Subject: Delivery robot for our hotels

Hello,

Our night staff spend hours carrying food and toiletries upstairs. We want a self-driving delivery robot that takes an order from the desk to the room door, rides the lift, lets only the right guest in, and returns to charge. We would take 2,000 a year.

It should carry 10 kg in a closed, locked room at least 220 mm wide, 250 deep and 280 high inside, with a loading edge no higher than 700. The shut door must hold against a 100 N pull, and must never press on a hand with more than 40 N. Spilt soup must not reach the works.

It shares lifts with guests, so it may be at most 550 mm wide and 1,100 tall, and must turn on the spot within its own width. Empty, it may weigh 55 kg. Floors are carpet and stone, with 10 mm thresholds, 30 mm lift gaps and 6° ramps. We need 1.2 m/s, a stop within 1 m on the level, and 7 hours between charges.

It needs an emergency stop to ISO 13850 and IEC 60204-1 that survives a 250 N blow.

Two things are fixed. Our docks have two sprung pads, one above the other, 88 and 114 mm over the floor, with a 6 A charger for 24 V batteries. Our lifts take calls by 433 MHz radio.

Works cost should stay near 3,500 euros. The maker is a mid-sized appliance and robot firm with machining, sheet metal, welding, moulding, 3D printing, coating and electronics assembly, and has regular suppliers of castings, forgings, extrusions, rubber, springs and gears.

Regards,
Operations, guest services

# The design

**What corridor and lift ask of the wheels**

At the brief's limits the robot weighs 55 + 10 = 65 kg, or 638 N. A 6° ramp takes 638 × sin 6° = 67 N, and rolling at 0.025 another 16 N. On 170 mm wheels that is 83 / 2 × 0.085 = 3.5 N m each. I choose 24 V hub motors rated at 5 N m and 12 N m peak. At 170 rpm they give 1.5 m/s.

From there a stop at 1.5 m/s² takes 1.5² / (2 × 1.5) = 0.75 m.

| Choice | Taken | Alternative, and why it loses |
|---|---|---|
| Drive axle | through the centre, castors at both ends | 150 behind the centre: the nose sweeps 250 + 150 = 400 radius, against 275 allowed |
| Drive wheels | sprung | rigid: a front castor on a 10 mm threshold lifts the axle about 5 mm, and the tyres hang |
| Motors | in the hubs | gear motors with belts: more shafts, bearings and cost |
| Door | revolves inside the shell | hinged: a panel about 280 wide swings into the corridor |
| Skin | injection moulded | thermoformed: cheaper tools, but screw pads and seam ribs must be glued in |
| Frame | laser-cut plates on posts | welded frame: fixtures, and straightening after welding |

**Keeping the tyres on the floor**

Each wheel hangs on a trailing arm. Its pivot lies 100 ahead of the axle and only 37 above the floor. The spring gives 61 N at 154 from the pivot, so 61 × 1.54 = 94 N at the tyre. Wheel and arm add about 30 N, which makes 124 N per tyre. Travel is about 14 mm up and 15 mm down, ended by rubber stops.

Thrust F changes a tyre's load by 37/100 of itself. At a grip of 0.6 the pair can push 191 N forwards but only 122 N when braking or reversing. Braking 65 kg at 1.5 m/s² needs 98 N.

A 75 mm castor meets a 10 mm step at 43°, so it needs 0.93 of its load as push. At 47 + 10 = 57 kg the castors bear 559 − 248 = 311 N. About half of it, 156 N, lies on the front pair and asks for 145 N of push. Nose first this should work; in reverse it does not. A spring of 52.5 N would leave only 171 N of push, just what the front castors would then ask for with a battery 3 kg heavier.

**Seeing past its own body**

The 270° lidar looks through a slot 39 high between base and body. Two steel Z-brackets carry the body across it, inside the lidar's blind quarter. A 60 N push at 950 high gives 60 × 705 / 160 = 264 N per bracket. With 19 of lever to the screws, the row of nut holes sees 264 × 19 / 206 mm³ = 24 MPa.

**A door that stays inside**

The cargo room is 245 wide, 280 deep and 321 high under its lamp, between battery and screen, with its sill at 615. The door turns 88° round the body's axis, between liner and shell. Its roof reaches in to a spindle in two 6001 bearings, and its lower edge runs in an acetal track.

A 100 N pull at radius 195.5 is 19.6 N m. A 12-tooth pinion on a sector of a 108-tooth gear brings that to 2.2 N m at a worm gearbox built for 3.5. The sector's teeth see 48 MPa, and moist PA6-GF30 breaks at about 100. The worm does not run backwards, so it is also the lock. The driver limits the motor to 0.36 A, about 22 N at the door's edge, and reverses on a pinch.

The liner is a tub without holes, closed on all sides up to 612 and screwed from below.

**Pieces and how they are made**

At 2,000 a year, moulds pay where one shot replaces many joints. Flat metal is laser-cut without tools. This split follows from the cost aim.

| Pieces | Material | Process, and what it asks |
|---|---|---|
| Skirt, covers, shells, panels, cap, liner, ceiling, stop holder | ABS | moulding; walls about 3, draft 0.6° or more |
| Door | PC-ABS | moulding; slides form its upright side edges |
| Light ring, side strips | PC | moulding |
| Sector gear, spring seats; door track | PA6-GF30; acetal | moulding |
| Bottom rim | EPDM | pressed in a mould |
| Chassis 6.35; deck and body floor 3.04 | steel S235 | laser cutting |
| Neck brackets, rails, stays, button panel, gearbox and sensor brackets | steel S235 | laser cutting and bending |
| Waist and top plate 4.76, cargo shelf | aluminium 5052 | laser cutting; light, since they sit high |
| Uprights, pivot forks | aluminium 6063 | sawn from extrusions |
| Swing arms | aluminium 6061 | milling |
| Deck posts, bearing housing | aluminium 6061 | turning |
| Spindle, pivot pins, pinion | 11SMnPb30 | turning; the pinion is also hobbed |

Bought: hub motors, castors, worm motor, 24 V 20 Ah LiFePO4 pack, lidar, depth camera, sonars, 8 inch touchscreen, computers, lift radio, safety relay and switches.

**Stopping, charging and wiring**

The red mushroom stands in the open on a yellow holder at the rear. It opens the door motor's supply at once and starts the wheels' quick stop. The contactor drops 1.5 s later.

Contacts at both ends of the base match the dock. Each pair has its own fuse and ideal diode, so pads off the dock are dead and a flat robot still charges. A full charge takes at least 20 / 6 = 3.3 h, or 30 / 6 = 5 h with the larger pack that 7 hours of work ask for.

Cables pass through the neck behind the lidar and climb the right flank (-x), where the door never goes. The wheels' leads leave through hollow axles. The encoders' go straight to the driver, the motors' by way of the switch that frees the wheels.

**Building and opening it**

1. Chassis with battery, castors, arms and springs; then deck and neck.
2. Skirt from below, base cover from above.
3. Body floor with uprights, electronics, shelf, rails, waist plate, liner and switches.
4. Top plate with the door drive, then the door.
5. Sensor panel, cap, shells, side strips and service cover.

The service cover is held by magnets. Behind it are the power button, the breaker and a switch that frees the wheels for pushing. The battery comes out downward, with the robot on a stand.

**Check against the brief**

| Target | Verdict |
|---|---|
| 10 kg; room 220 × 250 × 280 | met: 245 × 280 × 321 |
| Loading edge 700 | met: 615 |
| Only the right guest gets in | not shown: the worm locks the door and the screen can ask for a code, but the program that checks it has still to be written |
| Width 550, height 1,100, turning in own width | met: 500, 970; nothing stands outside radius 251 |
| 55 kg empty | 47 kg as drawn; the 6 kg battery grows by half, or 3 kg, which leaves 5 kg for brakes, wider base and rim stops; to be weighed |
| 1.2 m/s | met: 1.5 |
| 6° ramp | climbing: met on stone, 3.5 of 5 N m at the limit mass; on carpet to be tested, where 5 N m allow rolling up to (118 − 67) / 638 = 0.08; standing there after a stop: missed, it creeps without a holding brake |
| 10 mm threshold, 30 mm gap | to be tested; nose first the front castors ask for (589 − 248) / 2 × 0.93 = 159 N with 3 kg more battery, and for (638 − 248) / 2 × 0.93 = 181 N at the limit mass, of 191 N; a castor dips 3 mm into the gap |
| Stop within 1 m | 0.75 m plus reaction time; to be tested |
| 7 h | 512 Wh / 70 W = 7.3 h from eight 3.2 V cells, fully drained; missed at a usual 80%, 5.9 h, so it needs a 30 Ah pack, 0.8 × 768 / 7 = 88 W, which leaves 18 W for the brakes' coils; whether it fits between chassis and deck, and what the coils draw, is still open; to be tested |
| Door holds 100 N, presses under 40 N | pull: the drive bears it with 2.2 of 3.5 N m, but missed at the door's upper edge, where 461 × 109 / 900 = 56 N already tips the robot; pressing: about 22 N, to be tested |
| Spills | inside: met, tub closed to 102 above its floor; on the sill: missed, since the door's track lies open beside it; the liner needs a lip over the track's inner edge, and the track a drain out through the rear panel, clear of the switches and the rear shell's seam below; the drain's way has to be worked out |
| Stop survives 250 N | at the rear 21 MPa in the holder, 136 MPa in its steel panel; to be worked out anew and tested on the top cap |
| ISO 13850 | red on yellow, in the open, latching; full conformity to be tested |
| IEC 60204-1 | missed: the stop is 430 high, against 600 |
| Dock, lift radio | met: contacts at 88 and 114, 433 MHz; the charger's end voltage with this pack: to be tested; the lifts' call code: to be asked of the buyer |
| 3,500 euros | not costed; to be worked out before release, with brakes and wider base; hub motors, untooled plates and one-shot mouldings serve it |

Misses that stay open, and trade-offs:

- The emergency stop is at the rear only. The door takes the rear from 600 up, so there is no place there at the height asked for. It must move to the top cap, in reach from all sides; room and strength there have to be worked out.
- Between sill and ceiling 222 mm is open, so taller bags go in tilted.
- It cannot back over a 10 mm threshold and must turn round first. Nothing measures distance behind it. The rear shell needs sonar pairs that watch the robot's full width and stop it.
- Downhill on a 6° ramp a stop at 1.5 m/s² would take 98 + 67 − 16 = 149 N, and the tyres hold only 122 N. So the controller keeps it to 1.2 m/s before and on ramps, and sets the quick stop there to 1 m/s²: that takes 65 + 67 − 16 = 116 N and 1.2² / 2 = 0.72 m. This force is only 5% under what the tyres hold at an assumed grip, so it must be tried on a ramp, and the stop made gentler if they slide. With no holding brake, it creeps once stopped. It needs hub motors with a built-in spring-applied brake of over 67 / 2 × 0.085 = 2.8 N m each, with a hand release. Only 6 mm is free between hub and arm, so these wider motors must find their place in a wider base.
- I estimate that about 60 N at the head tips it forwards, and that half of this already lifts the rear castors; backwards 461 × 109 / 950 = 53 N is enough. This needs a test. It must also stand the 100 N pull at its door, which at the upper edge takes 100 × 900 / 540 = 167 of stance even at 55 kg; castors 25 further out give only 129 + 25 − 20 = 134. So it needs rigid stops under the rim of a base up to 550 wide, clear of ramps and thresholds, and a pull test with them.
- With a dead door drive the cargo stays locked until the skin is taken off.

You will not find these changes in the model that follows yet. It cannot be released until the stop, brakes, rear sonar, stance, sill, larger battery and cost are settled.

design.py (build123d, millimetres) builds the pieces and their assembly, and ends with product, the parts list, where each made piece names the folder of its shop programs. Its other words: bodies: what moves as one, the first standing still; joins: how the copies of a body hold; joints: a tree, each at 0 in the pose drawn; stops: copies that meet at the end of a range; couples: gears, screws, belts and cables; rolls: how it runs on the floor; springs: their two ends; cables: drawn only; order: each copy with the way it comes from, and how far; show: about six seconds of the product at work; along: threaded on before the wire is fixed; carries: the load of its use; yearly: how many are made in a year; spec: the ratings, loads, sizes and flows of such a product; drives: what moves each axis; tools: tool points with their payload. Part 1 of 5:

FILE: design.py
"""Hotel delivery robot: a round two-wheel base, a lidar slot, and a body with a lit cargo bay behind a revolving door. The front is -y."""
import math
from functools import cache

from build123d import *


# Mouldings
WALL, SHELL_WALL = 3, 3.2
SEAM = 0.5
DRAFT = 0.6
SHUT_OFF = 3.5  # the lean of edges along which a mould's halves meet
CORNER_R, ROOT_R = 1.5, 1  # inside corners: between full walls; at thinner walls, ribs and bosses
BOSS_D, PILOT_D, PILOT_DEPTH = 6.5, 2.3, 9.5  # for 2.9 thread-forming screws
CLEAR = {3: 3.4, 4: 4.5, 5: 5.5, 6: 6.6, 8: 9, 10: 10.5}  # ISO 273 clearance holes

# Base
BASE_R = 250
RIM_Z, SKIRT_Z, SKIRT_KNEE_Z, RING_Z, COVER_Z, SLOT_Z, JACKET_Z = 21, 30, 140, 195, 220, 236, 275
SKIRT_FOOT_R, SKIRT_KNEE_R, SKIRT_BELLY = 235, 249, (245, 85)
COVER_R, COVER_REAR_R, LED_WALL_R, LED_Z = 246, 238, 234, 203
WELL_R, WELL_ANGLES, WELL_D = 222, (30, 80, 100, 150, 210, 260, 280, 330), 14
WELL_TOE = 9.5  # its foot ends so far inside a well
WELL_HOLE = 5  # for M4; takes up the skirt's shrinkage of +-1 across its wells
RIM_BORE_R = 231  # the castors sweep radius 229 here
EDGE_T, EDGE_ZS, EDGE_NOTCH = 2, (23.5, 29.5), (6, 4)  # the ribbon switch on the rim feels a foot on any side; its lead goes in through a notch
CONTACT_ZS, CONTACT_W, CONTACT_H, CONTACT_L = (88, 114), 36, 8, 16  # a pair at each end; it docks nose first, with the dock in the lidar's view
CONTACT_FACE_Y, CONTACT_THREAD = 248.3, 9
CONTACT_SLEEVE, CONTACT_WASHER = (4.2, 6, 3), (4.3, 9, 1)  # bore, diameter, length; the terminal is clamped on metal alone
BLOCK_SCREWS = ((62, 240.5), (143, 248))  # height, and y of the head's seat
BAND_Z, BAND_X, BAND_SIZE, BAND_DEPTH = 128, 95, (130, 18), 1.2  # shallow recesses beside the front contacts
LIDAR_Y, LIDAR_WINDOW = -182, (74, 58)
SLOT_END_Y = 50
NECK_WINDOW, NECK_WINDOW_Y = (228, 196), 60
COVER_SCREWS = [(-45, -75), (45, -75), (-150, 120), (150, 120)]
COVER_SPRUE, COVER_SPRUE_HOLE = (0, -55), 8  # the sprue is drilled out, behind the screen wall

# Jacket: radius by height, and its upper edge seen from the side (y, z)
JACKET = [(210.5, 910), (214.5, 545), (222, 375), (248.5, 210)]  # a straight, then two tangent arcs
FRONT_EDGE = [(-260, 668), (-213, 702), (-190, 728), (-167, 769), (-142, 826), (-114, 869), (-70, 889), (0, 895), (20, 896.5)]
REAR_EDGE = [(-20, 898), (0, 895), (45, 884), (92, 865), (122, 849), (136, 827), (141, 790), (143, 720), (147, 615), (163, 520), (185, 446), (202.5, 399), (222, 367), (260, 325)]
SILL_Z, LIP_R = 615, 3
STRIP_Z, STRIP_SIZE, STRIP_T, TAPE = 568, (360, 34), 1.6, 0.1
RAIL_SCREW_Y, RAIL_SCREW_ZS, SHELL_SEAT, SHELL_PAD = 8, (430, 570, 730), 2.5, 13  # the seat's thickness under a screw head, the pad's height
FINGER_ZS, FINGER_STAGGER, FINGER_DEPTH, FINGER_REACH, FINGER_PLAY = (305, 350, 812, 842), 4, 4, 6, 0.25  # each shell reaches behind the other

# Head
HEAD_R, EAR_Z, HEAD_TAPER, HEAD_EDGE_R = 204, 800, 1, 12
DOME_R, DOME_CENTRE = 1300, (0, -269, -328)
CAP_EDGE = [(-240, 924.5), (90, 847), (100, EAR_Z), (240, EAR_Z)]
PANEL_EDGE = [(-240, 924), (-55, 880.5), (-55, 860), (-150, 740), (-185, 688), (-240, 686)]
SCREEN = Pos(0, -75, 959.5) * Rot(-6.5, 0, 0)
PLINTH, SCREEN_WINDOW, SCREEN_EARS, SCREEN_T = (212, 148), (170, 106), (192, 90), 7
PLINTH_BLEND, OPENING_EDGE_R = 8, 4
SCREEN_GLASS, SCREEN_GASKET_T, SCREEN_GAP = (182, 118), 1.5, 1  # the gasket is squeezed by a third
SCREEN_SEAT = SCREEN * Pos(0, 0, -WALL - SCREEN_GAP)
MIC_Y, MIC_R, MIC_HOLE = 70, 36, 2.4
MIC_BOARD_R, MIC_PEG_X, MIC_GASKET_T = 43, 20, 5
SPEAKER_X, SPEAKER_Y, SPEAKER_Z, GRILLE, GRILLE_PITCH, GRILLE_HOLE = 141, -42, 926, (42, 76), 6, 1.8
BAFFLE_D, BAFFLE_T = 37, 2  # the collar from a speaker's rim to the cap; the holes outside it are blind
OPENING_R, OPENING_CORNER, OPENING_SIDE = 135, 38, 34  # the door opening in the cap: inner radius, angle of its corners, slant of its sides
RELIEF_Z = 865  # from here down, the opening's inner edge falls away from the door
CAP_POSTS = [(-97, -164, 100), (97, -164, 100), (-172, -22, 60), (-165, 60, 60)]  # x, y, length; all stand outside the cargo bay, so the cap comes off with the door shut
CAP_EAR, CAP_ACCESS = 13, 9  # the top plate's ears under the front posts; the holes in the waist plate for a driver 350 long
CAP_SCREW_Z, CAP_PAD, CAP_PROP_D = 880, 4, 12  # the flanks' screws, the wall there, and the prop over the door's hub
RECESS_TOP, RECESS_BACK, RECESS_FOOT = (-206, 899), (-170, 872), (-205, 792)  # y, z
RECESS_WIDTHS, RECESS_CORNER_R, RECESS_EDGE_R = (168, 130), 3.5, 2
SLIT_Z, SLIT, WINDOW_T = 883, (114, 6), 1
SONAR_Z, SONAR_X, SONAR_PITCH, SONAR_D, SONAR_BOARD_Y = 765, 35, 30, 13, -181
SONAR_CANS = (21.5, 16)  # the inner transducer stands on a spacer, so that both fill their holes
PANEL_BOSS_X, PANEL_BOSS_Z, SENSOR_WEB_Y = 112, 865, -150

# Rear panel and service cover
REAR_PANEL_R, REAR_PANEL_W, REAR_PANEL_Z = 202, 298, 378
SMILE_TIP, SMILE_SHOULDER_X, SMILE_TOP, SMILE_BOTTOM = (71, 440), 53, 458, 403
ARC_GAP = 0.3  # in degrees between the halves of the light ring
SERVICE_Y = 170.5  # face of the panel with the stop's holder, power button, main breaker and wheel release, behind the service cover
SERVICE_SCREWS = [(x, z) for z in (470, 395) for x in (-78, 78)]
SMILE_PROUD, SMILE_WALL, SMILE_RIM, SMILE_EDGE_R, NAIL_SLOT = 5.5, 2.4, 2, 2, 80  # the rim is open along the top, for the fingertips
MAGNET, MAGNETS = (10, 3), [(-56, 440), (56, 440)]  # x, z; they hold the cover on the button panel
# The emergency stop's red mushroom stands in the open on a yellow holder (ISO 13850), in the middle of the service cover.
# It is struck and twisted free with the cover on, and the cover comes off over it
STOP_Y, STOP_Z = 206, (SMILE_TOP + SMILE_BOTTOM) / 2  # the middle of the holder's face
HOLDER_D, HOLDER_EAR_W, HOLDER_SCREW_PITCH, HOLDER_LEAD = 40, 16, 63, 0.5
HOLDER_PEG, HOLDER_PEG_PITCH, HOLDER_PEG_PLAY = (3, 2.5), 46, 0.3  # diameter and length; two pegs place it on the button panel
STOP_HOLE_PLAY, STOP_ACCESS_D = 0.2, 30  # round the button's body and lug; the panel's window for its contact block
SLEEVE_WALL, SLEEVE_GAP = 1.7, 0.3  # the cover's sleeve slides over the holder and ends just short of its ears, so the cover cannot rock

# Door and cargo bay
DOOR_R, DOOR_Z, DOOR_TOP, DOOR_SHOULDER, DOOR_HALF_ANGLE, DOOR_TRAVEL = 195.5, 600.5, 900, 32, 46, 88
DOOR_FLAT_R, DOOR_EAVE_Z, DOOR_CREASE_Z, DOOR_CREASE = 120, 891, 840, 0.4
DOOR_GAP, TRACK_PLAY, TRACK_FLOOR = 2.3, 1.2, 2.2  # to shell and cap; on each side in the track; under the groove
BAY_W, BAY_FRONT, BAY_REAR_R, BAY_FLOOR, BAY_TOP = 245, -145, 182.5, 510, 837
LINER_SCREWS, LINER_RIB_XS, LINER_FOOT = [(x, y) for x in (-75, 75) for y in (-45, 95)], (-100, -35, 35, 100), 7  # under the closed floor
LINER_TOP = BAY_TOP - 1  # 1.5 under the ceiling, for the frame's tolerances
MOUTH_Y = 136  # where the liner's side walls end at the sill
CEILING_SCREWS, CEILING_HOLE = [(x, y) for x in (-110, 110) for y in (-100, 95)], 3.6  # ISO 273 coarse, for the shrinkage
LAMP_Y, LAMP_HOLE, LAMP_HOLE_D = 60, (-55, 86), 17
HUB_SCREW_R, HUB_SCREW_ANGLES = 17, (90, 210, 330)

# Frame levels and sheet gauges
THICK, MEDIUM, PLATE, SHEET = 6.35, 4.76, 3.04, 1.9
CHASSIS_Z, DECK_Z, FLOOR_Z, WAIST_Z, TOP_Z = 87, 205, 282, 592, 840  # undersides
CHASSIS_TOP, DECK_TOP, FLOOR_TOP, WAIST_TOP, TOP_TOP = CHASSIS_Z + THICK, DECK_Z + PLATE, FLOOR_Z + PLATE, WAIST_Z + MEDIUM, TOP_Z + MEDIUM
GEAR_Z, GEAR_W = 886, 8

# Chassis and suspension
EDGE_BREAK = 0.3  # under the chassis, where hands reach its cut edges
CHASSIS_R, DECK_R, FLOOR_R, WAIST_R, TOP_R = 236, 228, 228.5, 198.3, 186
WHEEL_D, WHEEL_W, TRACK = 170, 45, 380
AXLE_Z = WHEEL_D / 2
AXLE_D, AXLE_FLATS, AXLE_REACH = 16, 14, 61
ARM_X, ARM_W, PIVOT_Y, PIVOT_Z, PIVOT_D, ARM_SWING = 145, 24, -100, 37, 10, 8.5  # with the pivot so low, thrust changes a tyre's load by only 0.37 of itself
ARM_TOP_Z, ARM_SEAT_Z, ARM_TAIL_Z, PIVOT_EDGE = AXLE_Z + AXLE_FLATS / 2 - 0.3, 72, 58, 11
ARM_OUTLINE = [(-139, 64), (PIVOT_Y - PIVOT_EDGE, PIVOT_Z - PIVOT_EDGE), (PIVOT_Y + PIVOT_EDGE, PIVOT_Z - PIVOT_EDGE), (0, ARM_TAIL_Z), (66, ARM_TAIL_Z), (66, ARM_SEAT_Z), (26, ARM_SEAT_Z),
               (26, ARM_TOP_Z), (-26, ARM_TOP_Z), (-38, 68.2), (-64, 72), (-123, 74), (-139, 71.6)]  # y, z; the two slopes on top meet the rubber stops squarely
CLAMP_Y, CLAMP_L, CLAMP_T, CLAMP_THREAD = 16, 52, 12.7, 22
FORK_GAP, FORK_WALL, FORK_L, FORK_SCREW_Y = 26.5, 6, 36, 9
FORK_H, FORK_Y = CHASSIS_Z - PIVOT_Z + PIVOT_EDGE, PIVOT_Y - PIVOT_EDGE + FORK_L / 2
FORK_DOWELS = [(-8.5, -12.5), (8.5, 12.5)]  # they set the wheel's toe within 0.2 degrees
FORK_SLOT_L = 6  # the second stands in a slot that points at the first
PIN_HEAD, PIN_GROOVE = (15, 3), (8, 1.05)  # DIN 6799 8
PIN_GRIP = FORK_GAP + 2 * FORK_WALL + 0.5
PIN_L = PIN_GRIP + 4
BUFFER_YS = (PIVOT_Y + 38, PIVOT_Y - 25)  # against bump, against droop
# 2.1 N/mm, 61 N as fitted: each tyre bears 124 N and the castors nearly half the empty weight, so a stop at 1.5 m/s2 lifts no castor
SPRING_Y, SPRING_WIRE, SPRING_D, SPRING_COILS, SPRING_FREE = 54, 2.8, 32, 12, 156
SPRING_L, SPRINGS = DECK_Z - ARM_SEAT_Z - 2 * WALL, [(ARM_X, SPRING_Y), (-ARM_X, SPRING_Y)]
CASTOR_STEMS = [(s * x, y) for s in (-1, 1) for x, y in ((72, -150), (106, 129))]  # as far out as they swivel inside the rim and past the arms at full bump
POST_PATTERN, POST_D, POST_THREAD = (224, 360), 16, 18
POST_L = DECK_Z - CHASSIS_TOP
BATTERY, BATTERY_Y, BATTERY_PLAY, BATTERY_PAD = (150, 190, 112), -8, 2, (50, 120, 9)  # the deck squeezes the pad by a third
HATCH, HATCH_PATTERN = (164, 238), (116, 218)
PLUG_WINDOW, DOCK_WINDOW, DOCK_WINDOW_AT = (80, 44), (60, 42), (10, 189)  # room for fingers at the battery's plugs and at the skirt's
ARM_WINDOW_X, ARM_WINDOW_Y, ARM_WINDOW_L = 99, 14, 128
BLOCK_Y = CONTACT_FACE_Y - CONTACT_L

# Neck and upper frame
NECK_X, NECK_Y, NECK_L, NECK_FLANGE, NECK_SCREW_X, NECK_SCREW_YS = 80, 60, 160, 30, 19, (-70, 0, 70)
UPRIGHT, UPRIGHT_PATTERN, UPRIGHT_THREAD = 20, (284, 130), 16
UPRIGHT_L = TOP_Z - FLOOR_TOP
GROOVE_LIP, GROOVE_W = 1.8, 5.2
BEARER_X, BEARER_L, BEARER_LEGS, BEARER_SCREW_Z = (UPRIGHT_PATTERN[0] - UPRIGHT) / 2, 170, (28, 34), 478
SHELF_L, SHELF_TOP, SHELF_PLAY, SHELF_PATTERN, SHELF_HOLE = 220, BAY_FLOOR - WALL - LINER_FOOT, 2, (226, 90), 5.2
BEARER_TOP = SHELF_TOP - PLATE
SEAT_PIN, SEAT_PIN_OUT = (4, 20), 4  # a pin across each upright sets the bearers' height
SEAT_PIN_Z = BEARER_TOP - BEARER_LEGS[1] - SEAT_PIN[0] / 2
UPRIGHT_DOWEL_Y, UPRIGHT_HOLE = 9, 5.3  # two dowels in the floor enter opposite grooves of each upright, which places and clocks it
RAIL_X, RAIL_LEAN, RAIL_W, RAIL_FOOT_X, RAIL_FOOT_Y, RAIL_TOE_X = 217.5, 1.7, 34, 187, 9, 177  # the rail leans with the jacket
STAY_X, STAY_Z, STAY_KINK_ZS = 207.4, WAIST_Z - SHEET, (760, 800)  # the stay passes outside the door, up to the cap
UPRIGHT_PLAY = 0.7  # in the waist plate: 0.15 for the upright's place, 0.25 for its twist, 0.25 for profile and cut
TRACK_ENDS, TRACK_LUG_R, TRACK_LUGS = (-46.7, 146), 181, (-38, 10, 38, 142)  # no screw stands over a stay's foot
TRACK_SLOT_L = 5.4  # the middle lugs place the track; the end lugs have slots, for its shrinkage
TRACK_GATE, GATE_POCKET = (DOOR_R - WALL / 2, sum(TRACK_ENDS) / 2), (5, 2.2)  # radius and angle of its gate; the waist plate's pocket under the vestige, and the depth of its point
PAD_ANGLES = (90 - DOOR_HALF_ANGLE - DOOR_TRAVEL - 1, 90 + DOOR_HALF_ANGLE + 1)
TRUNK_X = -142
DECK_GROMMETS, FLOOR_GROMMETS = [(-50, 88), (50, 88), (0, -120), (0, 89)], [(-25, 75), (25, 75), (0, 117)]  # the last of each takes the battery's and the motors' leads
LIDAR_PATTERN, LIDAR_PLATE_PATTERN = (40, 40), (96, 30)
FAN_AT = (-115, 0)
LEAD_HOLE, LEAD_BORE, SONAR_LEAD_X, SONAR_LEAD_Z = 16, 14, 12, 875  # a four-way JST XH plug passes the bush
BUTTON_X, BUTTON_Z, BUTTON_FOOT = -32, 445, [(x, SERVICE_Y - 19) for x in (-82, -62, 62, 82)]
TOGGLES = {"Breaker": ((-39, 424), (32, 17, 32), 1), "Release": ((39, 432), (33, 37, 27), 4)}  # place (x, z), case, poles
SENSOR_FOOT, CAMERA_BEND_Z, CAMERA_TILT, CAMERA_SCREW_X = [(-60, -135), (60, -135)], 894, 45, 22.5
CAMERA = Pos(0, SENSOR_WEB_Y + SHEET / 2, CAMERA_BEND_Z) * Rot(90 + CAMERA_TILT, 0, 0) * Pos(0, 15.5, SHEET / 2)  # its axis passes through the middle of the slit

# Door drive
# A hand's 100 N along the door puts 48 MPa on the sector's teeth and 2.2 N m on the gearbox, whose size is built for 3.5
# With a dead drive, shells and cap come off from outside; the three hub screws then free the door from its gear
MODULE, PINION_TEETH, GEAR_TEETH, SECTOR_TEETH, PINION_SHIFT, BACKLASH = 1.5, 12, 108, 32, 0.3, 0.3
SECTOR_RIM_R = MODULE * GEAR_TEETH / 2 - 5
PINION_X = -MODULE * (PINION_TEETH + GEAR_TEETH) / 2
PINION_W, PINION_HUB, PINION_BORE, PINION_SCREW_Z = 8, (15, 5), 8.03, -2.5
GEARBOX_Z, GEARBOX_FOOT_X, GEARBOX_Y = 878, 35.5, -11
GEARBOX_ROOM = 2  # all round it, in the top plate's window: it hangs from its bracket alone
GEARBOX_FOOT_HOLE, PILOT_PLAY = 4.2, 0.1  # close holes and pilots fix the gears' centres within 0.2
BEARING = (12, 28, 8)  # 6001
HOUSING_SEAT = BEARING[1] - 0.015  # N7
HOUSING_D, HOUSING_H, HOUSING_FLANGE, HOUSING_PILOT, HOUSING_WAIST, HOUSING_SCREW_R, HOUSING_SCREW_ANGLES = 38, 26, (62, 6), (34, 3), 24, 25, (60, 180, 300)
SPINDLE_FLANGE, SPINDLE_SHOULDER, SPINDLE_PILOT, SPINDLE_TAIL = (46, 5), 16, (12, 7), 3.5
VANE_R, VANE_ANGLE, VANE_Z = 50, 224, 860
BARRIER_LAG = 2.5  # degrees: the vane's edge reports the door shut only when no finger fits beside it
BARRIER_ANGLES, BARRIER_SCREW = (VANE_ANGLE + BARRIER_LAG, VANE_ANGLE - DOOR_TRAVEL), 11

# Boards: centre, size, underside, and their plugs from the centre
BOARD_T, BOARD_EDGE, STANDOFF_L, PLUG_PITCH = 1.6, 5, 12, 2.5
BOARDS = {
    "Power board": ((15, 166), (100, 64), CHASSIS_Z + STANDOFF_L, {"battery": (-30, -22), "gauge": (-15, -24), "rear dock": (-11, 22), "front dock": (6, 22), "edge": (17, 8), "converters": (0, -22), "controller": (28, -24)}),
    "Base controller": ((0, 0), (110, 84), FLOOR_Z + STANDOFF_L, {"power": (33, 35), "driver": (11, 35), "contactor": (-39, 35), "button": (-26, 35), "safety": (-8, 35), "trunk": (-35, -35), "computer": (-12, -35), "fan": (12, -35), "ring": (34, -35)}),
    "Door board": ((-20, -98), (90, 50), TOP_Z + STANDOFF_L, {"motor": (-27, 18), "shut": (-10, 18), "open": (8, 18), "lamp": (26, 18), "trunk": (-24, -18), "sonar a": (0, -18), "sonar b": (24, -18)}),
}
PLUGS_BELOW = ("rear dock", "front dock", "edge")  # mated from under the chassis, once the skirt is on

# Bought electronics: place, case, and sockets on its top
UNITS = {
    "Navigation computer": (Pos(0, -168, CHASSIS_TOP), (112, 100, 48), {"lidar": (8, 22), "power": (-8, 22), "controller": (8, 36), "net": (-8, 36), "camera": (-26, 32)}),
    "Servo driver": (Pos(0, 162, DECK_Z) * Rot(0, 180, 0), (132, 97, 31), {"left": (-30, -41), "right": (30, -41), "left encoder": (-59, -41), "right encoder": (59, -41), "plus": (56, -8), "minus": (42, -8), "can": (-45, -41)}),
    "Contactor": (Pos(-66, 162, CHASSIS_TOP) * Rot(0, 0, 90), (36, 32, 30), {"in": (9, 8), "out": (-8, -9), "coil": (-9, 8)}),
    "Safety relay": (Pos(-140, 96, FLOOR_TOP), (90, 23, 75), {"button": (12, 0), "controller": (32, 0)}),
    "Converter": (Pos(-60, -90, FLOOR_TOP), (74, 74, 32), {"in": (20, 25), "computer": (0, 25), "head": (-20, 25), "router": (25, 0)}),
    "Router": (Pos(75, -110, FLOOR_TOP), (100, 80, 28), {"power": (-38, 20), "net": (-20, 30), "screen": (-2, 30), "radio": (30, 30)}),
    "Lift radio": (Pos(105, 0, FLOOR_TOP) * Rot(0, 0, 90), (60, 40, 22), {"data": (-20, 0)}),
}
EAR, EAR_T, SOCKET_H = 7, 2, 3
SENSOR_BRACKET = Pos(0, SENSOR_WEB_Y, TOP_TOP) * Rot(0, 0, -90)
BATTERY_SOCKET_X, BATTERY_DATA_X, BATTERY_SOCKET_Z, SCREEN_EAR_T, TERMINAL_T = -8, 26, 102, 3, 0.8
HUB_SLOTS, HUB_POLES = 27, 30

# Standard parts
PITCH = {3: 0.5, 4: 0.7, 5: 0.8, 6: 1, 8: 1.25}
HEADS = {"ISO7380": {3: (5.7, 1.65, 2), 4: (7.6, 2.2, 2.5), 5: (9.5, 2.75, 3), 6: (10.5, 3.3, 4)}, "ISO4762": {8: (13, 8, 6)}, "TAPPING": {2.9: (5.5, 2.4, 3)}}
CLINCH = {4: (5.4, 7.9, 2), 5: (6.4, 8.7, 2), 6: (8.7, 11, 4)}  # shank, body, height
NUTS = {6: (10, 5.2), 10: (16, 8.4)}  # ISO 4032: across flats, height
POST_STUD = 10
DOWEL, DOWEL_PRESS, DOWEL_PLAY, DOWEL_LEAD = (5, 12), 0.02, 0.03, 0.4  # ISO 2338, in reamed holes
STANDOFF_D = 4.2
PIN_PLAY, SPINDLE_FIT, CLIP_GROOVE_W = 0.04, -0.012, 1.1  # the spindle is g6: the door's load turns with the inner rings, so they slide on and the outer rings are tight

# Open twin-wheel castor 75 for driven vehicles
CASTOR_D = 75  # wheel diameter
CASTOR_W = 54  # width over both wheels
CASTOR_WW = 20  # width of one wheel
CASTOR_TREAD = 8  # thickness of the soft tread
CASTOR_H = 87  # height from the floor to the face that seats on the product
CASTOR_OFF = 20  # axle's distance from the swivel axis
CASTOR_RACE = (40, 10)  # diameter and height of the swivel's double ball race
CASTOR_SEAT = 3  # thickness of its fixed cup
CASTOR_PIN = 26  # diameter of its inner ring
CASTOR_STEM = 10  # stem diameter
CASTOR_STEML = 18  # stem length above the cup
CASTOR_BEARING = (8, 22)  # the wheels run on 608 bearings

# Toggle switches with a 12 mm bush
TOGGLE_BUSH = (12, 11.5)  # diameter and length
TOGGLE_NUT = (14, 2.5)  # across flats and height
TOGGLE_PIVOT = 5.5  # from the panel's face to the lever's pivot
TOGGLE_LEVER = 16  # lever's length from there
TOGGLE_THROW = 24  # degrees from on to off
TOGGLE_TABS = (20, 8)  # between the two tabs of a pole, and their length

# Worm gear motor 58 x 40
WORM_BOX_L = 58  # gearbox length
WORM_BOX_W = 40  # gearbox width
WORM_BOX_H = 33  # gearbox height
WORM_END = 18  # from the shaft to the gearbox's far end
WORM_MOTOR = 31.5  # motor diameter
WORM_MOTOR_L = 52  # motor length
WORM_SHAFT = 8  # output shaft's diameter
WORM_OUT = 15  # shaft beyond the mounting face
WORM_FLAT = 7  # shaft across its flat
WORM_FLAT_L = 12  # length of the flat
WORM_BACK = 0  # shaft beyond the other side (0 = one shaft end)
WORM_BOSS = 13  # diameter of the bush round the shaft
WORM_BOSS_H = 1  # height of that bush
WORM_HX = 48  # fixing holes, along the gearbox
WORM_HY = 30  # fixing holes, across
WORM_SCREW = 4  # fixing thread, metric coarse
WORM_DEEP = 6  # depth of the thread

# Emergency stop 16
ESTOP_D = 16  # threaded body in the hole
ESTOP_LUG = (1.5, 1.6)  # width and height of the lug that keeps the body from turning
ESTOP_COLLAR = 20  # collar diameter
ESTOP_COLLAR_H = 5  # collar height
ESTOP_HEAD = 30  # mushroom head diameter
ESTOP_HEAD_H = 14  # head height
ESTOP_RISE = 27  # head's top above the panel, without a key
ESTOP_TRAVEL = 4  # travel to the latch
ESTOP_KEY_D = 0  # lock barrel in the head, 0 for twist release
ESTOP_PANEL = 2  # panel thickness that it is drawn for
ESTOP_MAX_PANEL = 3.5  # thickest panel
ESTOP_NUT = 20  # fixing ring diameter
ESTOP_NUT_H = 4  # fixing ring height
ESTOP_DEEP = 28  # depth behind the panel's front, without solder tabs
ESTOP_BLOCK_W = 8.8  # width of one contact block
ESTOP_BLOCK_L = 17.8  # length of the contact blocks
ESTOP_BLOCKS = 2  # contact blocks side by side
ESTOP_SCREW = 0  # head of a terminal screw, turned from behind (0: solder tabs)
ESTOP_TERM_W = 2.8  # solder tab's width (0: screw terminals)
ESTOP_TERM_T = 0.5  # solder tab's thickness
ESTOP_TERM_L = 6  # solder tab's length

# Push button 16
BUTTON_BARREL = 16  # barrel thread, major diameter
BUTTON_HEAD = 18  # head diameter
BUTTON_HEAD_H = 2  # head height
BUTTON_BUTTON = 12  # button diameter
BUTTON_RAISE = 0.3  # how far the button stands above the head
BUTTON_TRAVEL = 2.5  # button travel
BUTTON_THREAD_L = 15  # threaded length behind the panel's front
BUTTON_DEPTH = 26  # depth behind the panel's front, without the tabs
BUTTON_TABS = [[-4.0, 0], [0, 0], [4.0, 0], [0, -4.0], [0, 4.0]]  # tabs' places, x and y
BUTTON_TAB_L = 7  # tab length
BUTTON_NUT = 18  # nut across flats
BUTTON_PANEL = 2  # panel thickness for which the nut is drawn
BUTTON_RING = [14.4]  # diameter of the light ring, on lit sizes

# Loudspeaker 40
SPEAKER_W = 40  # frame's width, both ways
SPEAKER_DEEP = 18  # depth behind the flange
SPEAKER_CUT = 37  # cut-out
SPEAKER_PITCH = 33  # between the screw holes, both ways
SPEAKER_HOLE = 3.2  # screw hole
SPEAKER_TRAY = 8  # basket depth
SPEAKER_MAG = 30  # magnet diameter
SPEAKER_MAG_T = 6  # magnet thickness
SPEAKER_MAG_ID = 14  # magnet's hole
SPEAKER_PLATE = 2  # thickness of each steel plate at the magnet

# Fan 60 x 15
FAN_S = 60  # side of the square frame
FAN_T = 15  # depth of the frame
FAN_P = 50  # pitch of the four screw holes
FAN_HOLE = 4.3  # screw hole
FAN_FL = 7.5  # thickness of each of the two flanges
FAN_BORE = 57  # air duct's inner diameter
FAN_HUB = 29  # rotor hub's diameter
FAN_BLADES = 7  # blades
FAN_ARMS = 3  # struts that hold the motor
FAN_ARM = 2.4  # depth of the struts
FAN_WIRE = 1.2  # lead's outer diameter

# Flanged bush 10 x 12
BUSH_BORE = 10  # shaft diameter
BUSH_OD = 12  # housing bore
BUSH_L = 10  # length in all, flange included
BUSH_FLANGE = 18  # flange diameter
BUSH_T = 1  # flange thickness
BUSH_CH = 0.8  # length of the lead-in outside

# Slot nut 5, M5
SLOT_NUT_THREAD = 5  # thread diameter
SLOT_NUT_L = 11.5  # length along the groove
SLOT_NUT_W = 8  # width under the lips
SLOT_NUT_B = 3.7  # thickness under the lips
SLOT_NUT_EDGE = 2.4  # height of the upright sides, above the bevels
SLOT_NUT_NECK = 4.8  # width of the rib that stands in the opening
SLOT_NUT_RIB = 0.8  # height of that rib
SLOT_NUT_END = 4  # from the thread's axis to the near end
SLOT_NUT_BALL = 2  # diameter of the sprung ball
SLOT_NUT_OUT = 0.8  # the ball stands out, pressed in by the groove's floor

# Grommet 40 x 34
GROMMET_HOLE = 40  # hole in the panel
GROMMET_T = 3.04  # panel thickness
GROMMET_BORE = 34  # bore, for the cable
GROMMET_OD = 46  # flange diameter
GROMMET_F = 2  # flange thickness, each side
GROMMET_H = 7.04  # height over all
GROMMET_SKIN = 0  # skin that closes the bore at the outer face, 0 if open

# Circlip DIN 471 12
CIRCLIP_T = 1  # ring thickness
CIRCLIP_LUG = 3.3  # height of the lugs, across the ring
CIRCLIP_B = 1.8  # ring's width opposite the gap
CIRCLIP_HOLE = 1.7  # plier holes
CIRCLIP_WIDE = 3.4  # width of a lug, along the ring
CIRCLIP_GROOVE = 11.5  # groove diameter
CIRCLIP_GAP = 3.3  # gap between the lugs, fitted

# Rubber stop 25 x 10
BUFFER_D = 25  # diameter at the product
BUFFER_D2 = 21.0  # diameter at the floor
BUFFER_H = 10  # height of the foot, without the stud
BUFFER_STUD = 6  # stud thread: M
BUFFER_L = 18  # stud length
BUFFER_PLATE = 2  # plate thickness


UP = (Align.CENTER, Align.CENTER, Align.MIN)
DOWN = (Align.CENTER, Align.CENTER, Align.MAX)


def tan(degrees):
    return math.tan(math.radians(degrees))


def polar(r, degrees):
    return r * math.cos(math.radians(degrees)), r * math.sin(math.radians(degrees))


def grid(x, y, centre=(0, 0)):
    """The corners of a pattern x by y."""
    return [(centre[0] + i * x / 2, centre[1] + j * y / 2) for i in (-1, 1) for j in (-1, 1)]


def turned(*points):
    """A body of revolution about z from its corners (r, z)."""
    return Solid.revolve(Face(Wire.make_polygon([(r, 0, z) for r, z in points])), 360, Axis.Z)


def across(points, x0=-300, x1=300):
    """A side view (y, z) drawn through from x0 to x1."""
    return Solid.extrude(Face(Wire.make_polygon([(x0, y, z) for y, z in points])), (x1 - x0, 0, 0))


def peg(at, way, d, length, draft=0.0):
    """A round boss or hole that starts d across and widens by its draft."""
    plane = Plane(at, z_dir=way)
    return Solid.make_cone(d / 2, d / 2 + length * tan(draft), length, plane) if draft else Solid.make_cylinder(d / 2, length, plane)


def pilot(at, way, depth):
    """The cored hole for a thread-forming screw."""
    return peg(at, way, PILOT_D + 0.1, depth, -DRAFT)


def facing(point, way, x_dir=None):
    return Plane(point, x_dir=x_dir, z_dir=way).location


def slab(x=(-400, 400), y=(-400, 400), z=(-100, 1100)):
    return Solid.make_box(x[1] - x[0], y[1] - y[0], z[1] - z[0], Plane((x[0], y[0], z[0])))


def level_faces(body, z):
    return body.faces().filter_by(Plane.XY).filter_by_position(Axis.Z, z - 0.01, z + 0.01)


def heading(start, end):
    """The direction from one place to another, in degrees."""
    return math.degrees(math.atan2(end[1] - start[1], end[0] - start[0]))


def common(first, *others):
    """What all these bodies share."""
    with BuildPart() as shared:
        add(first)
        for other in others:
            add(other, mode=Mode.INTERSECT)
    return shared.part


# ---------------------------------------------------------------- the skin's bodies; inset moves a surface inward


@cache
def skirt_body(inset=0):
    with BuildPart() as body:
        with BuildSketch(Plane.XZ):
            with BuildLine():
                foot, knee = (SKIRT_FOOT_R - inset, SKIRT_Z), (SKIRT_KNEE_R - inset, SKIRT_KNEE_Z)
                ThreePointArc(foot, (SKIRT_BELLY[0] - inset, SKIRT_BELLY[1]), knee)
                Polyline(knee, (BASE_R - inset, RING_Z), (0, RING_Z), (0, SKIRT_Z), foot)
            make_face()
        revolve(axis=Axis.Z)
    return body.part


def jacket_section(inset=0):
    rows = [(r - inset, z) for r, z in JACKET]
    with BuildSketch(Plane.XZ) as section:
        with BuildLine():
            flank = Line(rows[:2])
            waist = TangentArc(rows[1:3], tangent=flank % 1)
            TangentArc(rows[2:], tangent=waist % 1)
            Polyline(rows[-1], (0, rows[-1][1]), (0, rows[0][1]), rows[0])
        make_face()
    return section.sketch


@cache
def jacket_barrel(inset=0):
    with BuildPart() as body:
        revolve(jacket_section(inset), Axis.Z)
    return body.part


@cache
def jacket_body(side, inset=0):
    """The front (-1) or rear (1) half of the barrel under its sweeping edge, reaching a little past the seam."""
    edge = Edge.make_spline([Vector(y, z) for y, z in (REAR_EDGE if side > 0 else FRONT_EDGE)])
    points = [edge @ (k / 48) + (edge % (k / 48)).cross(Vector(0, 0, 1)) * inset for k in range(49)]
    with BuildPart() as body:
        with BuildSketch(Plane.YZ.offset(-300)):
            with BuildLine():
                Spline(*points)
                Polyline(points[-1], (points[-1].X, 200), (points[0].X, 200), points[0])
            make_face()
        extrude(amount=600, dir=(1, 0, 0))
        add(jacket_barrel(inset).rotate(Axis.Z, -90 * side), mode=Mode.INTERSECT)
        fillet(body.faces().filter_by(GeomType.EXTRUSION).edges().filter_by(GeomType.BSPLINE), CORNER_R if inset else LIP_R)
    return body.part


def head_radius(z):
    return HEAD_R - (z - EAR_Z) * tan(HEAD_TAPER)


def dome_height(x, y):
    return DOME_CENTRE[2] + math.sqrt(DOME_R ** 2 - x ** 2 - (y - DOME_CENTRE[1]) ** 2)


def head_cone(inset=0):
    return turned((0, 660), (head_radius(660) - inset, 660), (head_radius(1000) - inset, 1000), (0, 1000))


def jacket_bore(side):
    """What the jacket's lip closes round: the head, and at the rear the door and the panel under it."""
    if side < 0:
        return head_cone(-SEAM)
    ear, sill, panel, door = EAR_Z - SEAM, SILL_Z + SEAM, REAR_PANEL_R + SEAM, DOOR_R + DOOR_GAP
    return turned((0, 340), (panel, 340), (panel, sill), (door, sill + SEAM), (door, ear - SEAM), (head_radius(ear) + SEAM, ear), (head_radius(1000) + SEAM, 1000), (0, 1000))


@cache
def head_body(inset=0):
    """The domed head with the screen's plinth."""
    with BuildPart() as plinth:
        with BuildSketch(Plane(SCREEN).offset(-inset)):
            RectangleRounded(PLINTH[0] - inset, PLINTH[1] - inset, 12)
        extrude(amount=-18, taper=-25)
        fillet(plinth.faces().sort_by(Axis.Z)[-1].edges(), 5 - inset)
    with BuildPart() as body:
        add(head_cone(inset).rotate(Axis.Z, 90))
        with Locations(DOME_CENTRE):
            Sphere(DOME_R - inset, rotation=(90, 0, 0), mode=Mode.INTERSECT)
        fillet(body.faces().filter_by(GeomType.SPHERE).edges(), HEAD_EDGE_R - inset)
        add(plinth.part)
        if not inset:
            fillet(body.faces().filter_by(GeomType.SPHERE).sort_by(SortBy.AREA)[-1].inner_wires().edges(), PLINTH_BLEND)
    return body.part


def opening_outline(grow=0):
    """The door opening seen from above."""
    corner = Vector(polar(OPENING_R, 90 - OPENING_CORNER))
    far = corner + Vector(polar(150, OPENING_SIDE))
    with BuildSketch() as outline:
        with BuildLine():
            ThreePointArc(corner, (0, OPENING_R), (-corner.X, corner.Y))
            Polyline((-corner.X, corner.Y), (-far.X, far.Y), (-far.X, 300), (far.X, 300), far, corner)
        make_face()
        fillet(outline.vertices(), 10)
        if grow:
            offset(amount=grow)
    return outline.sketch


def opening_body(z0, z1, grow, draft=DRAFT):
    with BuildPart() as body:
        loft([Pos(0, 0, z) * opening_outline(grow + (z - z0) * tan(draft)) for z in (z0, z1)], ruled=True)
    return body.part


@cache
def door_body(inset=0):
    """All that the door sweeps in a whole turn."""
    low = DOOR_Z - 20
    eave = (DOOR_R - (DOOR_EAVE_Z - DOOR_Z) * tan(DRAFT) - inset, DOOR_EAVE_Z - inset * 0.9)
    with BuildPart() as body:
        with BuildSketch(Plane.XZ) as section:
            Polygon((0, low), (DOOR_R + 20 * tan(DRAFT) - inset, low), eave, (DOOR_FLAT_R, DOOR_TOP - inset), (0, DOOR_TOP - inset), align=None)
            fillet(section.vertices().sort_by_distance(eave)[0], DOOR_SHOULDER - inset)
        revolve(axis=Axis.Z)
    return body.part.rotate(Axis.Z, -90)


@cache
def door_room():
    """The cap's clearance round the door; under the door's shoulder it widens by the shut-off angle."""
    r, foot = DOOR_R + DOOR_GAP - (RELIEF_Z - DOOR_Z) * tan(DRAFT) + 0.1, EAR_Z - 5
    return door_body(-DOOR_GAP) + turned((0, RELIEF_Z), (r, RELIEF_Z), (r + (RELIEF_Z - foot) * tan(SHUT_OFF), foot), (0, foot)).rotate(Axis.Z, -90)


@cache
def recess_body(grow=0):
    """The scoop under the depth camera."""
    (y0, z0), (y1, z1), (y2, z2) = RECESS_TOP, RECESS_BACK, RECESS_FOOT
    top, foot = (w / 2 + grow for w in RECESS_WIDTHS)
    with BuildPart() as body:
        with BuildSketch(Plane.YZ.offset(-120)) as side:
            Polygon((2 * y0 - y1, 2 * z0 - z1), (2 * y2 - y1, 2 * z2 - z1), (y1, z1), align=None)
            fillet(side.vertices().sort_by(Axis.X)[-1], 4)
            if grow:
                offset(amount=grow)
        extrude(amount=240)
        with BuildSketch(Plane.XZ.offset(160)):
            Polygon((-foot, z2 - 10), (foot, z2 - 10), (top, z0 + 10), (-top, z0 + 10), align=None)
        extrude(amount=60, taper=-4, mode=Mode.INTERSECT)
        if not grow:
            fillet([edge for edge in body.edges() if abs(edge.center().X) > foot and edge.center().Y > y0], RECESS_CORNER_R)
    return body.part


def smile_body(grow, draft):
    """The service cover's outline, drawn through the rear panel."""
    def outline(by):
        x, z = SMILE_TIP
        with BuildSketch() as smile:
            with BuildLine():
                ThreePointArc((-x, z), (0, SMILE_BOTTOM), (x, z))
                Polyline((x, z), (SMILE_SHOULDER_X, SMILE_TOP), (-SMILE_SHOULDER_X, SMILE_TOP), (-x, z))
            make_face()
            fillet(smile.vertices().group_by(Axis.Y)[-1], 22)
            fillet(smile.vertices().group_by(Axis.Y)[0], 5)
            offset(amount=by)
        return smile.sketch

    with BuildPart() as body:
        loft([Plane.XZ.offset(-y) * outline(grow + (y - 195) * tan(draft)) for y in (160, 215)], ruled=True)
    return body.part


def rear_drum(r):
    """Concentric with the rear panel, at the service cover's height."""
    return peg((0, 0, REAR_PANEL_Z), (0, 0, 1), 2 * r, 100)


# ---------------------------------------------------------------- shells and covers


def make_skirt():
    with BuildPart() as foot:  # carries a screw well
        with BuildSketch(Plane.XY.offset(SKIRT_Z)):
            with PolarLocations(WELL_R - WELL_TOE, 1):
                RectangleRounded(40, 20, 7, align=(Align.MIN, Align.CENTER))
        extrude(amount=WALL, taper=2)
        with BuildSketch(Plane.YZ.offset(WELL_R)):
            Polygon((-1.3, SKIRT_Z + 1), (1.3, SKIRT_Z + 1), (0.7, CHASSIS_Z - 8), (-0.7, CHASSIS_Z - 8), align=None)
        extrude(amount=28)
        add(skirt_body(WALL / 2).rotate(Axis.Z, 180), mode=Mode.INTERSECT)
        with BuildSketch(Plane.XY.offset(CHASSIS_Z)):
            with Locations((WELL_R, 0)):
                RectangleRounded(WELL_D, WELL_D, 5)
        extrude(amount=SKIRT_Z + 1 - CHASSIS_Z, taper=-1)
    with BuildPart() as bands:
        with BuildSketch(Plane.XZ.offset(170)):
            with Locations((-BAND_X, BAND_Z), (BAND_X, BAND_Z)):
                RectangleRounded(*BAND_SIZE, 4)
        extrude(amount=85, taper=-1)
        add(skirt_body(BAND_DEPTH), mode=Mode.SUBTRACT)
    with BuildPart() as skirt:
        add(skirt_body())
        add(skirt_body(WALL), mode=Mode.SUBTRACT)
        add([foot.part.rotate(Axis.Z, a) for a in WELL_ANGLES])
        add(skirt_wells(), mode=Mode.SUBTRACT)
        add(bands.part, mode=Mode.SUBTRACT)
        add(both_flanks(*contact_openings()), mode=Mode.SUBTRACT)
    return skirt.part


def contact_openings():
    """For the rear pair of contacts and the two screws of their block."""
    with BuildPart() as openings:
        with BuildSketch(Plane.XZ.offset(-236)):
            with Locations(*[(0, z) for z in CONTACT_ZS]):
                RectangleRounded(CONTACT_W + 0.4, CONTACT_H + 0.4, 3.2)
        extrude(amount=-20, taper=-1)
        for z, seat in BLOCK_SCREWS:
            add([peg((0, 232, z), (0, 1, 0), 3.2, 20), peg((0, seat, z), (0, 1, 0), 7, 8, 2)])
    return openings.solids()


def skirt_wells():
    return [peg((*polar(WELL_R, a), CHASSIS_Z - WALL), (0, 0, -1), WELL_D - 5, CHASSIS_Z, 1) for a in WELL_ANGLES] + [peg((*polar(WELL_R, a), CHASSIS_Z), (0, 0, -1), WELL_HOLE, 5) for a in WELL_ANGLES]


def rim_notch():
    with BuildPart() as notch:
        with BuildSketch(Plane.XY.offset(SKIRT_Z)):
            with Locations((0, (RIM_BORE_R + SKIRT_FOOT_R) / 2)):
                Rectangle(EDGE_NOTCH[0], 10)
        extrude(amount=-EDGE_NOTCH[1], taper=5)
    return notch.part


def make_bottom_rim():
    with BuildPart() as rim:
        with BuildSketch(Plane.XZ) as section:
            Polygon((RIM_BORE_R, SKIRT_Z), (RIM_BORE_R + 0.3, RIM_Z), (SKIRT_FOOT_R - 0.3, RIM_Z), (SKIRT_FOOT_R, SKIRT_Z), align=None)
            fillet(section.vertices().sort_by_distance((SKIRT_FOOT_R, RIM_Z))[0], 2)
        revolve(axis=Axis.Z)
        add(rim_notch(), mode=Mode.SUBTRACT)
    return rim.part


def make_light_arc():
    """Half of the light ring; its spigot stands inside the skirt."""
    spigot, top = BASE_R - WALL - 0.3, COVER_Z - SEAM
    with BuildPart() as arc:
        with BuildSketch(Plane.XZ.rotated((0, 0, ARC_GAP / 2))):
            with BuildLine():
                ThreePointArc((BASE_R, RING_Z), (BASE_R - 1.1, (RING_Z + top) / 2), (COVER_R, top))
                Polyline((COVER_R, top), (COVER_R - 2.5, top), (spigot - 1.7, RING_Z + 12), (spigot - 1.4, RING_Z - 4), (spigot - 0.2, RING_Z - 4), (spigot, RING_Z), (BASE_R, RING_Z))
            make_face()
        revolve(axis=Axis.Z, revolution_arc=180 - ARC_GAP)
    return arc.part

def make_base_cover(drilled=True):
    under = SLOT_Z - WALL
    with BuildPart() as wedge:  # screens the neck, inside the lidar's blind quarter
        tip = LIDAR_Y + 6
        with BuildSketch(Plane.XY.offset(SLOT_Z)) as plan:
            Polygon((-40, tip + 40), (40, tip + 40), (260, tip + 260), (-260, tip + 260), align=None)
            fillet(plan.vertices().group_by(Axis.Y)[0], 40)
        extrude(amount=FLOOR_Z - 4 - SLOT_Z, taper=DRAFT)
        with BuildSketch(Plane.XY.offset(SLOT_Z)):
            add(plan.sketch_local)
            offset(amount=-2.6)
        extrude(amount=FLOOR_Z - SLOT_Z, taper=-DRAFT, mode=Mode.SUBTRACT)
        add(turned((0, SLOT_Z), (226, SLOT_Z), (224, FLOOR_Z), (0, FLOOR_Z)), mode=Mode.INTERSECT)
        add(slab(y=(70, 400)), mode=Mode.SUBTRACT)
    with BuildPart() as cover:
        with BuildSketch(Plane.XZ) as section:
            Polygon((0, SLOT_Z), (0, under), (COVER_R - 6.3, under), (COVER_R - WALL, COVER_Z), (COVER_R, COVER_Z), (COVER_R - 4, SLOT_Z), align=None)
            fillet(section.vertices().sort_by_distance((COVER_R - 4, SLOT_Z))[0], 4)
            fillet(section.vertices().sort_by_distance((COVER_R - 6.3, under))[0], CORNER_R)
        revolve(axis=Axis.Z)
        add(common(slab(y=(-SEAM / 2, 400)), turned((COVER_REAR_R + 0.4, COVER_Z - 1), (260, COVER_Z - 1), (260, SLOT_Z + 1), (COVER_REAR_R, SLOT_Z + 1)).rotate(Axis.Z, -90)), mode=Mode.SUBTRACT)  # the rear shell comes down here
        add(turned((LED_WALL_R - 2.4, under), (LED_WALL_R - 2, RING_Z + 3), (LED_WALL_R - 0.4, RING_Z + 3), (LED_WALL_R, under)))  # carries the LED strip
        add(wedge.part)
        add([peg((x, y, DECK_TOP), (0, 0, 1), WELL_D, under - DECK_TOP, 1) for x, y in COVER_SCREWS])
        fillet(level_faces(cover, SLOT_Z)[0].inner_wires().edges(), CORNER_R)
        fillet([edge for edge in level_faces(cover, under).edges() if edge.is_closed], ROOT_R)
        add(cover_wells(), mode=Mode.SUBTRACT)
        with BuildSketch(Plane.XY.offset(under)):
            with Locations((0, LIDAR_Y)):
                RectangleRounded(*LIDAR_WINDOW, 3)
            with Locations((0, NECK_WINDOW_Y)):
                RectangleRounded(*NECK_WINDOW, 6)
        extrude(amount=WALL, taper=-2, mode=Mode.SUBTRACT)
        if drilled:
            add(peg((*COVER_SPRUE, under), (0, 0, 1), COVER_SPRUE_HOLE, WALL), mode=Mode.SUBTRACT)
    return cover.part


def cover_wells():
    return [peg((x, y, DECK_TOP + WALL), (0, 0, 1), WELL_D - 5, 30, 1) for x, y in COVER_SCREWS] + [peg((x, y, DECK_TOP), (0, 0, 1), CLEAR[4], 5) for x, y in COVER_SCREWS]


def jacket_radius(z):
    return max(point.Y for point, _ in jacket_barrel().find_intersection_points(Axis((0, 0, z), (0, 1, 0))))


def rail_x(z):
    return RAIL_X - (z - FLOOR_TOP) * tan(RAIL_LEAN)


def rail_seat(y, z):
    """A place on the outer face of the +x side rail, or of the stay above it; its z points outward."""
    x, lean = (rail_x(z), RAIL_LEAN) if z < STAY_Z else (STAY_X, 0)
    return facing((x, y, z), (1, 0, tan(lean)), (0, 1, 0))


def cap_seat():
    """Where the cap's +x flank lies on its stay; z points outward."""
    return facing((head_radius(CAP_SCREW_Z), 0, CAP_SCREW_Z), (1, 0, tan(HEAD_TAPER)), (0, 1, 0)) * Pos(0, 0, -CAP_PAD)


def both_flanks(*things):
    return [Rot(0, 0, a) * thing for a in (0, 180) for thing in things]


def shell_screw_holes(side):
    well = turned((0, 0), (CLEAR[4] / 2, 0), (CLEAR[4] / 2 + 0.12, SHELL_SEAT), (4.1, SHELL_SEAT), (4.35, SHELL_SEAT + 5), (0, SHELL_SEAT + 5))
    return [Rot(0, 0, 90 - 90 * s) * rail_seat(s * side * RAIL_SCREW_Y, z) * well for z in RAIL_SCREW_ZS for s in (-1, 1)]


def shell_finger(side, z):
    """A rib on the +x flank that reaches past the seam and lies against the other shell."""
    r, tip, tail = jacket_radius(z) - SHELL_WALL, -side * FINGER_REACH, side * 52
    plan = [(r - FINGER_DEPTH, tip), (r - 1.5, tip), (r - FINGER_PLAY, tip / 2), (r - FINGER_PLAY, side * SEAM / 2), (r + 2, side * SEAM / 2), (r + 2, tail), (r - FINGER_DEPTH - 0.7, tail)]
    with BuildPart() as finger:
        with BuildSketch(Plane.XY.offset(z)):
            Polygon(*plan[::side], align=None)
        extrude(amount=2, both=True)
        add(across([(tip, z - 0.65), (tip, z + 0.65), (tail, z + 1.2), (tail, z - 1.2)]), mode=Mode.INTERSECT)
    return finger.part


def seam_line():
    """A round-bottomed groove from the sill to the side strips."""
    r = round(jacket_radius(SILL_Z), 1)
    with BuildPart() as groove:
        with BuildSketch(Plane.XZ) as section:
            Polygon((r - 0.9, SILL_Z - 2), (r + 1, SILL_Z - 4), (r + 1, SILL_Z), align=None)
            fillet(section.vertices().sort_by(Axis.X)[0], 0.7)
        revolve(axis=Axis.Z)
        add(slab(y=(-5, 170)), mode=Mode.INTERSECT)
    return groove.part


def shell(side):
    near, far, high = side * SEAM / 2, side * 45, SHELL_PAD / 2
    with BuildPart() as ribs:  # a pad on the rail behind each screw, and the fingers
        with BuildSketch(*[Plane(rail_seat(0, z)) for z in RAIL_SCREW_ZS]):
            Polygon(*[(near, high), (near, -high), (far, -high - 1), (far, high + 1)][::side], align=None)
        extrude(amount=5)
        add([shell_finger(side, z + side * FINGER_STAGGER) for z in FINGER_ZS])
        mirror(about=Plane.YZ)
        add(jacket_barrel(WALL * 2 / 3).rotate(Axis.Z, 90), mode=Mode.INTERSECT)
    with BuildPart() as half:
        add(jacket_body(side))
        add(slab(y=sorted((side * SEAM / 2, side * 400)), z=(COVER_Z + SEAM if side > 0 else JACKET_Z, 1000)), mode=Mode.INTERSECT)
        add(jacket_body(side, SHELL_WALL), mode=Mode.SUBTRACT)
        add(jacket_bore(side), mode=Mode.SUBTRACT)
        add(ribs.part)
        if side > 0:
            with BuildSketch(Plane.YZ) as slot:  # the ends of the lidar slot
                Polygon((-10, SLOT_Z - 0.2), (SLOT_END_Y, SLOT_Z + 1), (SLOT_END_Y, JACKET_Z - 1), (-10, JACKET_Z + 0.2), align=None)
                fillet(slot.vertices().group_by(Axis.X)[-1], 17)
            extrude(amount=300, both=True, mode=Mode.SUBTRACT)
            add(seam_line(), mode=Mode.SUBTRACT)
        add(shell_screw_holes(side), mode=Mode.SUBTRACT)
    return half.part


def make_front_shell():
    return shell(-1)


def make_rear_shell():
    return shell(1)


def make_side_strip():
    with BuildPart() as strip:
        with BuildSketch(Plane.YZ.offset(-200)):
            with Locations((0, STRIP_Z)):
                SlotOverall(*STRIP_SIZE, rotation=90)
        extrude(amount=-35, taper=1)
        add(jacket_barrel(-TAPE - STRIP_T), mode=Mode.INTERSECT)
        add(jacket_barrel(-TAPE), mode=Mode.SUBTRACT)
    return strip.part


def sonar_places():
    return [s * SONAR_X + t * SONAR_PITCH / 2 for s in (-1, 1) for t in (-1, 1)]


def sensor_panel_openings():
    with BuildPart() as openings:
        with BuildSketch(Plane.XZ.offset(165)):
            with Locations((0, SLIT_Z)):
                SlotOverall(*SLIT)
        extrude(amount=50, taper=-1)
        add([peg((x, -190, SONAR_Z), (0, -1, 0), SONAR_D, 25, 1) for x in sonar_places()])
    return openings.part


def make_sensor_panel():
    bosses = [(s * x, y, z) for s in (-1, 1) for x, y, z in ((PANEL_BOSS_X, SENSOR_WEB_Y, PANEL_BOSS_Z), (SONAR_X, SONAR_BOARD_Y, SONAR_Z))]
    with BuildPart() as room:
        add(head_cone(WALL))
        add(recess_body(WALL), mode=Mode.SUBTRACT)
        add([peg(at, (0, -1, 0), BOSS_D, 35, DRAFT) for at in bosses], mode=Mode.SUBTRACT)
    with BuildPart() as panel:
        add(head_cone())
        add(across(PANEL_EDGE), mode=Mode.INTERSECT)
        add(recess_body(), mode=Mode.SUBTRACT)
        fillet(panel.edges(Select.NEW), RECESS_EDGE_R)
        add(room.part, mode=Mode.SUBTRACT)
        add(sensor_panel_openings(), mode=Mode.SUBTRACT)
        add([pilot(at, (0, -1, 0), 15) for at in bosses], mode=Mode.SUBTRACT)
    return panel.part


def speaker_screws():
    return [(s * SPEAKER_X + t * 16.5, SPEAKER_Y + t * 16.5) for s in (-1, 1) for t in (-1, 1)]


def microphone_seat():
    """On the inside of the dome, square to it."""
    inner = DOME_R - WALL
    return Pos(DOME_CENTRE) * Rot(-math.degrees(math.asin((MIC_Y - DOME_CENTRE[1]) / inner)), 0, 0) * Pos(0, 0, inner)


def microphones():
    return [(0, 0), *[polar(MIC_R, a) for a in range(30, 390, 60)]]


def cap_openings():
    """Screen window, microphone holes and speaker fields."""
    field = [(GRILLE_PITCH * (i + j % 2 / 2), GRILLE_PITCH * j) for j in range(-6, 7) for i in range(-4, 5)]
    holes = [(s * SPEAKER_X + x, SPEAKER_Y + y, GRILLE_HOLE, WALL + 1 if math.hypot(x, y) < BAFFLE_D / 2 - GRILLE_HOLE else 1)
             for s in (-1, 1) for x, y in field if math.hypot(x / GRILLE[0], y / GRILLE[1]) <= 0.5]
    holes += [(*tuple((microphone_seat() * Pos(x, y)).position)[:2], MIC_HOLE, WALL + 1) for x, y in microphones()]
    with BuildPart() as window:
        with BuildSketch(Plane(SCREEN).offset(-WALL - 1)):
            RectangleRounded(*SCREEN_WINDOW, 1.5)
        extrude(amount=WALL + 3, taper=-10)
    return [window.part] + [peg((x, y, dome_height(x, y) - depth), (0, 0, 1), d, depth + 2) for x, y, d, depth in holes]


def make_top_cap(drilled=True):
    small = [(x, y, SPEAKER_Z + 0.8) for x, y in speaker_screws()]
    posts = [(x, y, TOP_TOP + length) for x, y, length in CAP_POSTS]
    baffle = turned((BAFFLE_D / 2, 0), (BAFFLE_D / 2 + BAFFLE_T, 0), (BAFFLE_D / 2 + BAFFLE_T + 0.25, 25), (BAFFLE_D / 2 - 0.25, 25))
    prop = turned((CAP_PROP_D / 2 - 1.3, 0), (CAP_PROP_D / 2, 0), (CAP_PROP_D / 2 + 0.5, 55), (CAP_PROP_D / 2 - 1.8, 55))  # a hand that leans on the cap sets it down on the door's hub
    with BuildPart() as reveal:  # closes the gap between the cap and the door
        add(opening_body(EAR_Z - 2, 990, 2.4))
        add(door_room(), mode=Mode.SUBTRACT)
    with BuildPart() as room:
        add(head_body(WALL))
        add(reveal.part, mode=Mode.SUBTRACT)
        fillet(room.edges(Select.NEW).filter_by(lambda edge: edge.distance_to(door_room()) > 1), CORNER_R)
        add(both_flanks(cap_seat() * slab((-40, 40), (-40, 80), (0, CAP_PAD))), mode=Mode.SUBTRACT)  # flats for the stays
        add([peg(at, (0, 0, 1), BOSS_D, 40, DRAFT) for at in small] + [peg(at, (0, 0, 1), 9, 40, DRAFT) for at in posts], mode=Mode.SUBTRACT)
        add([SCREEN_SEAT * peg((x, y, -SCREEN_T), (0, 0, 1), 5.8, SCREEN_T + SCREEN_GAP + 1, 7.2) for x, y in grid(*SCREEN_EARS)], mode=Mode.SUBTRACT)
        add([Pos(s * SPEAKER_X, SPEAKER_Y, SPEAKER_Z + 2) * baffle for s in (-1, 1)] + [Pos(0, 0, DOOR_TOP + SEAM) * prop], mode=Mode.SUBTRACT)
        add([peg((microphone_seat() * Pos(s * MIC_PEG_X, 0, -MIC_GASKET_T - BOARD_T / 2)).position - (0, 0, 2.5), (0, 0, 1), 2.4, 10, DRAFT) for s in (-1, 1)], mode=Mode.SUBTRACT)  # locate the microphones
    with BuildPart() as cap:
        add(head_body())
        add(across([*CAP_EDGE, (240, 600), (-240, 600)]), mode=Mode.SUBTRACT)
        add(opening_body(EAR_Z - 1, 1000, 0), mode=Mode.SUBTRACT)
        fillet(cap.edges(Select.NEW).filter_by_position(Axis.Z, EAR_Z + 1, 1000), OPENING_EDGE_R)
        add(room.part, mode=Mode.SUBTRACT)
        add(cap_openings(), mode=Mode.SUBTRACT)
        add([pilot(at, (0, 0, 1), PILOT_DEPTH) for at in small] + [peg(at, (0, 0, 1), 5, 8) for at in posts], mode=Mode.SUBTRACT)
        add([peg(at, (0, 0, 1), 4.9, dome_height(*at[:2]) - WALL - 1 - at[2], -DRAFT) for at in posts], mode=Mode.SUBTRACT)
        for boss in [SCREEN_SEAT * Pos(x, y, -SCREEN_T) for x, y in grid(*SCREEN_EARS)]:  # cored along the pull, then drilled square to the screen
            bore = boss * turned((0, -1), (PILOT_D / 2, -1), (PILOT_D / 2, SCREEN_T), (0, SCREEN_T + 0.7))
            add(bore if drilled else peg(boss.position + (0, 0.4, -0.5), (0, 0, 1), 1.4, SCREEN_T + 0.5), mode=Mode.SUBTRACT)
        if drilled:
            add(both_flanks(cap_seat() * peg((0, 0, -1), (0, 0, 1), CLEAR[4], CAP_PAD + 2)), mode=Mode.SUBTRACT)
    return cap.part


def rear_panel_outline():
    with BuildPart() as outline:
        with BuildSketch(Plane.XZ.offset(-REAR_PANEL_R - 2)):
            with Locations((0, (REAR_PANEL_Z + SILL_Z) / 2)):
                Rectangle(REAR_PANEL_W, SILL_Z - REAR_PANEL_Z)
        extrude(amount=80, taper=DRAFT)
    return outline.part
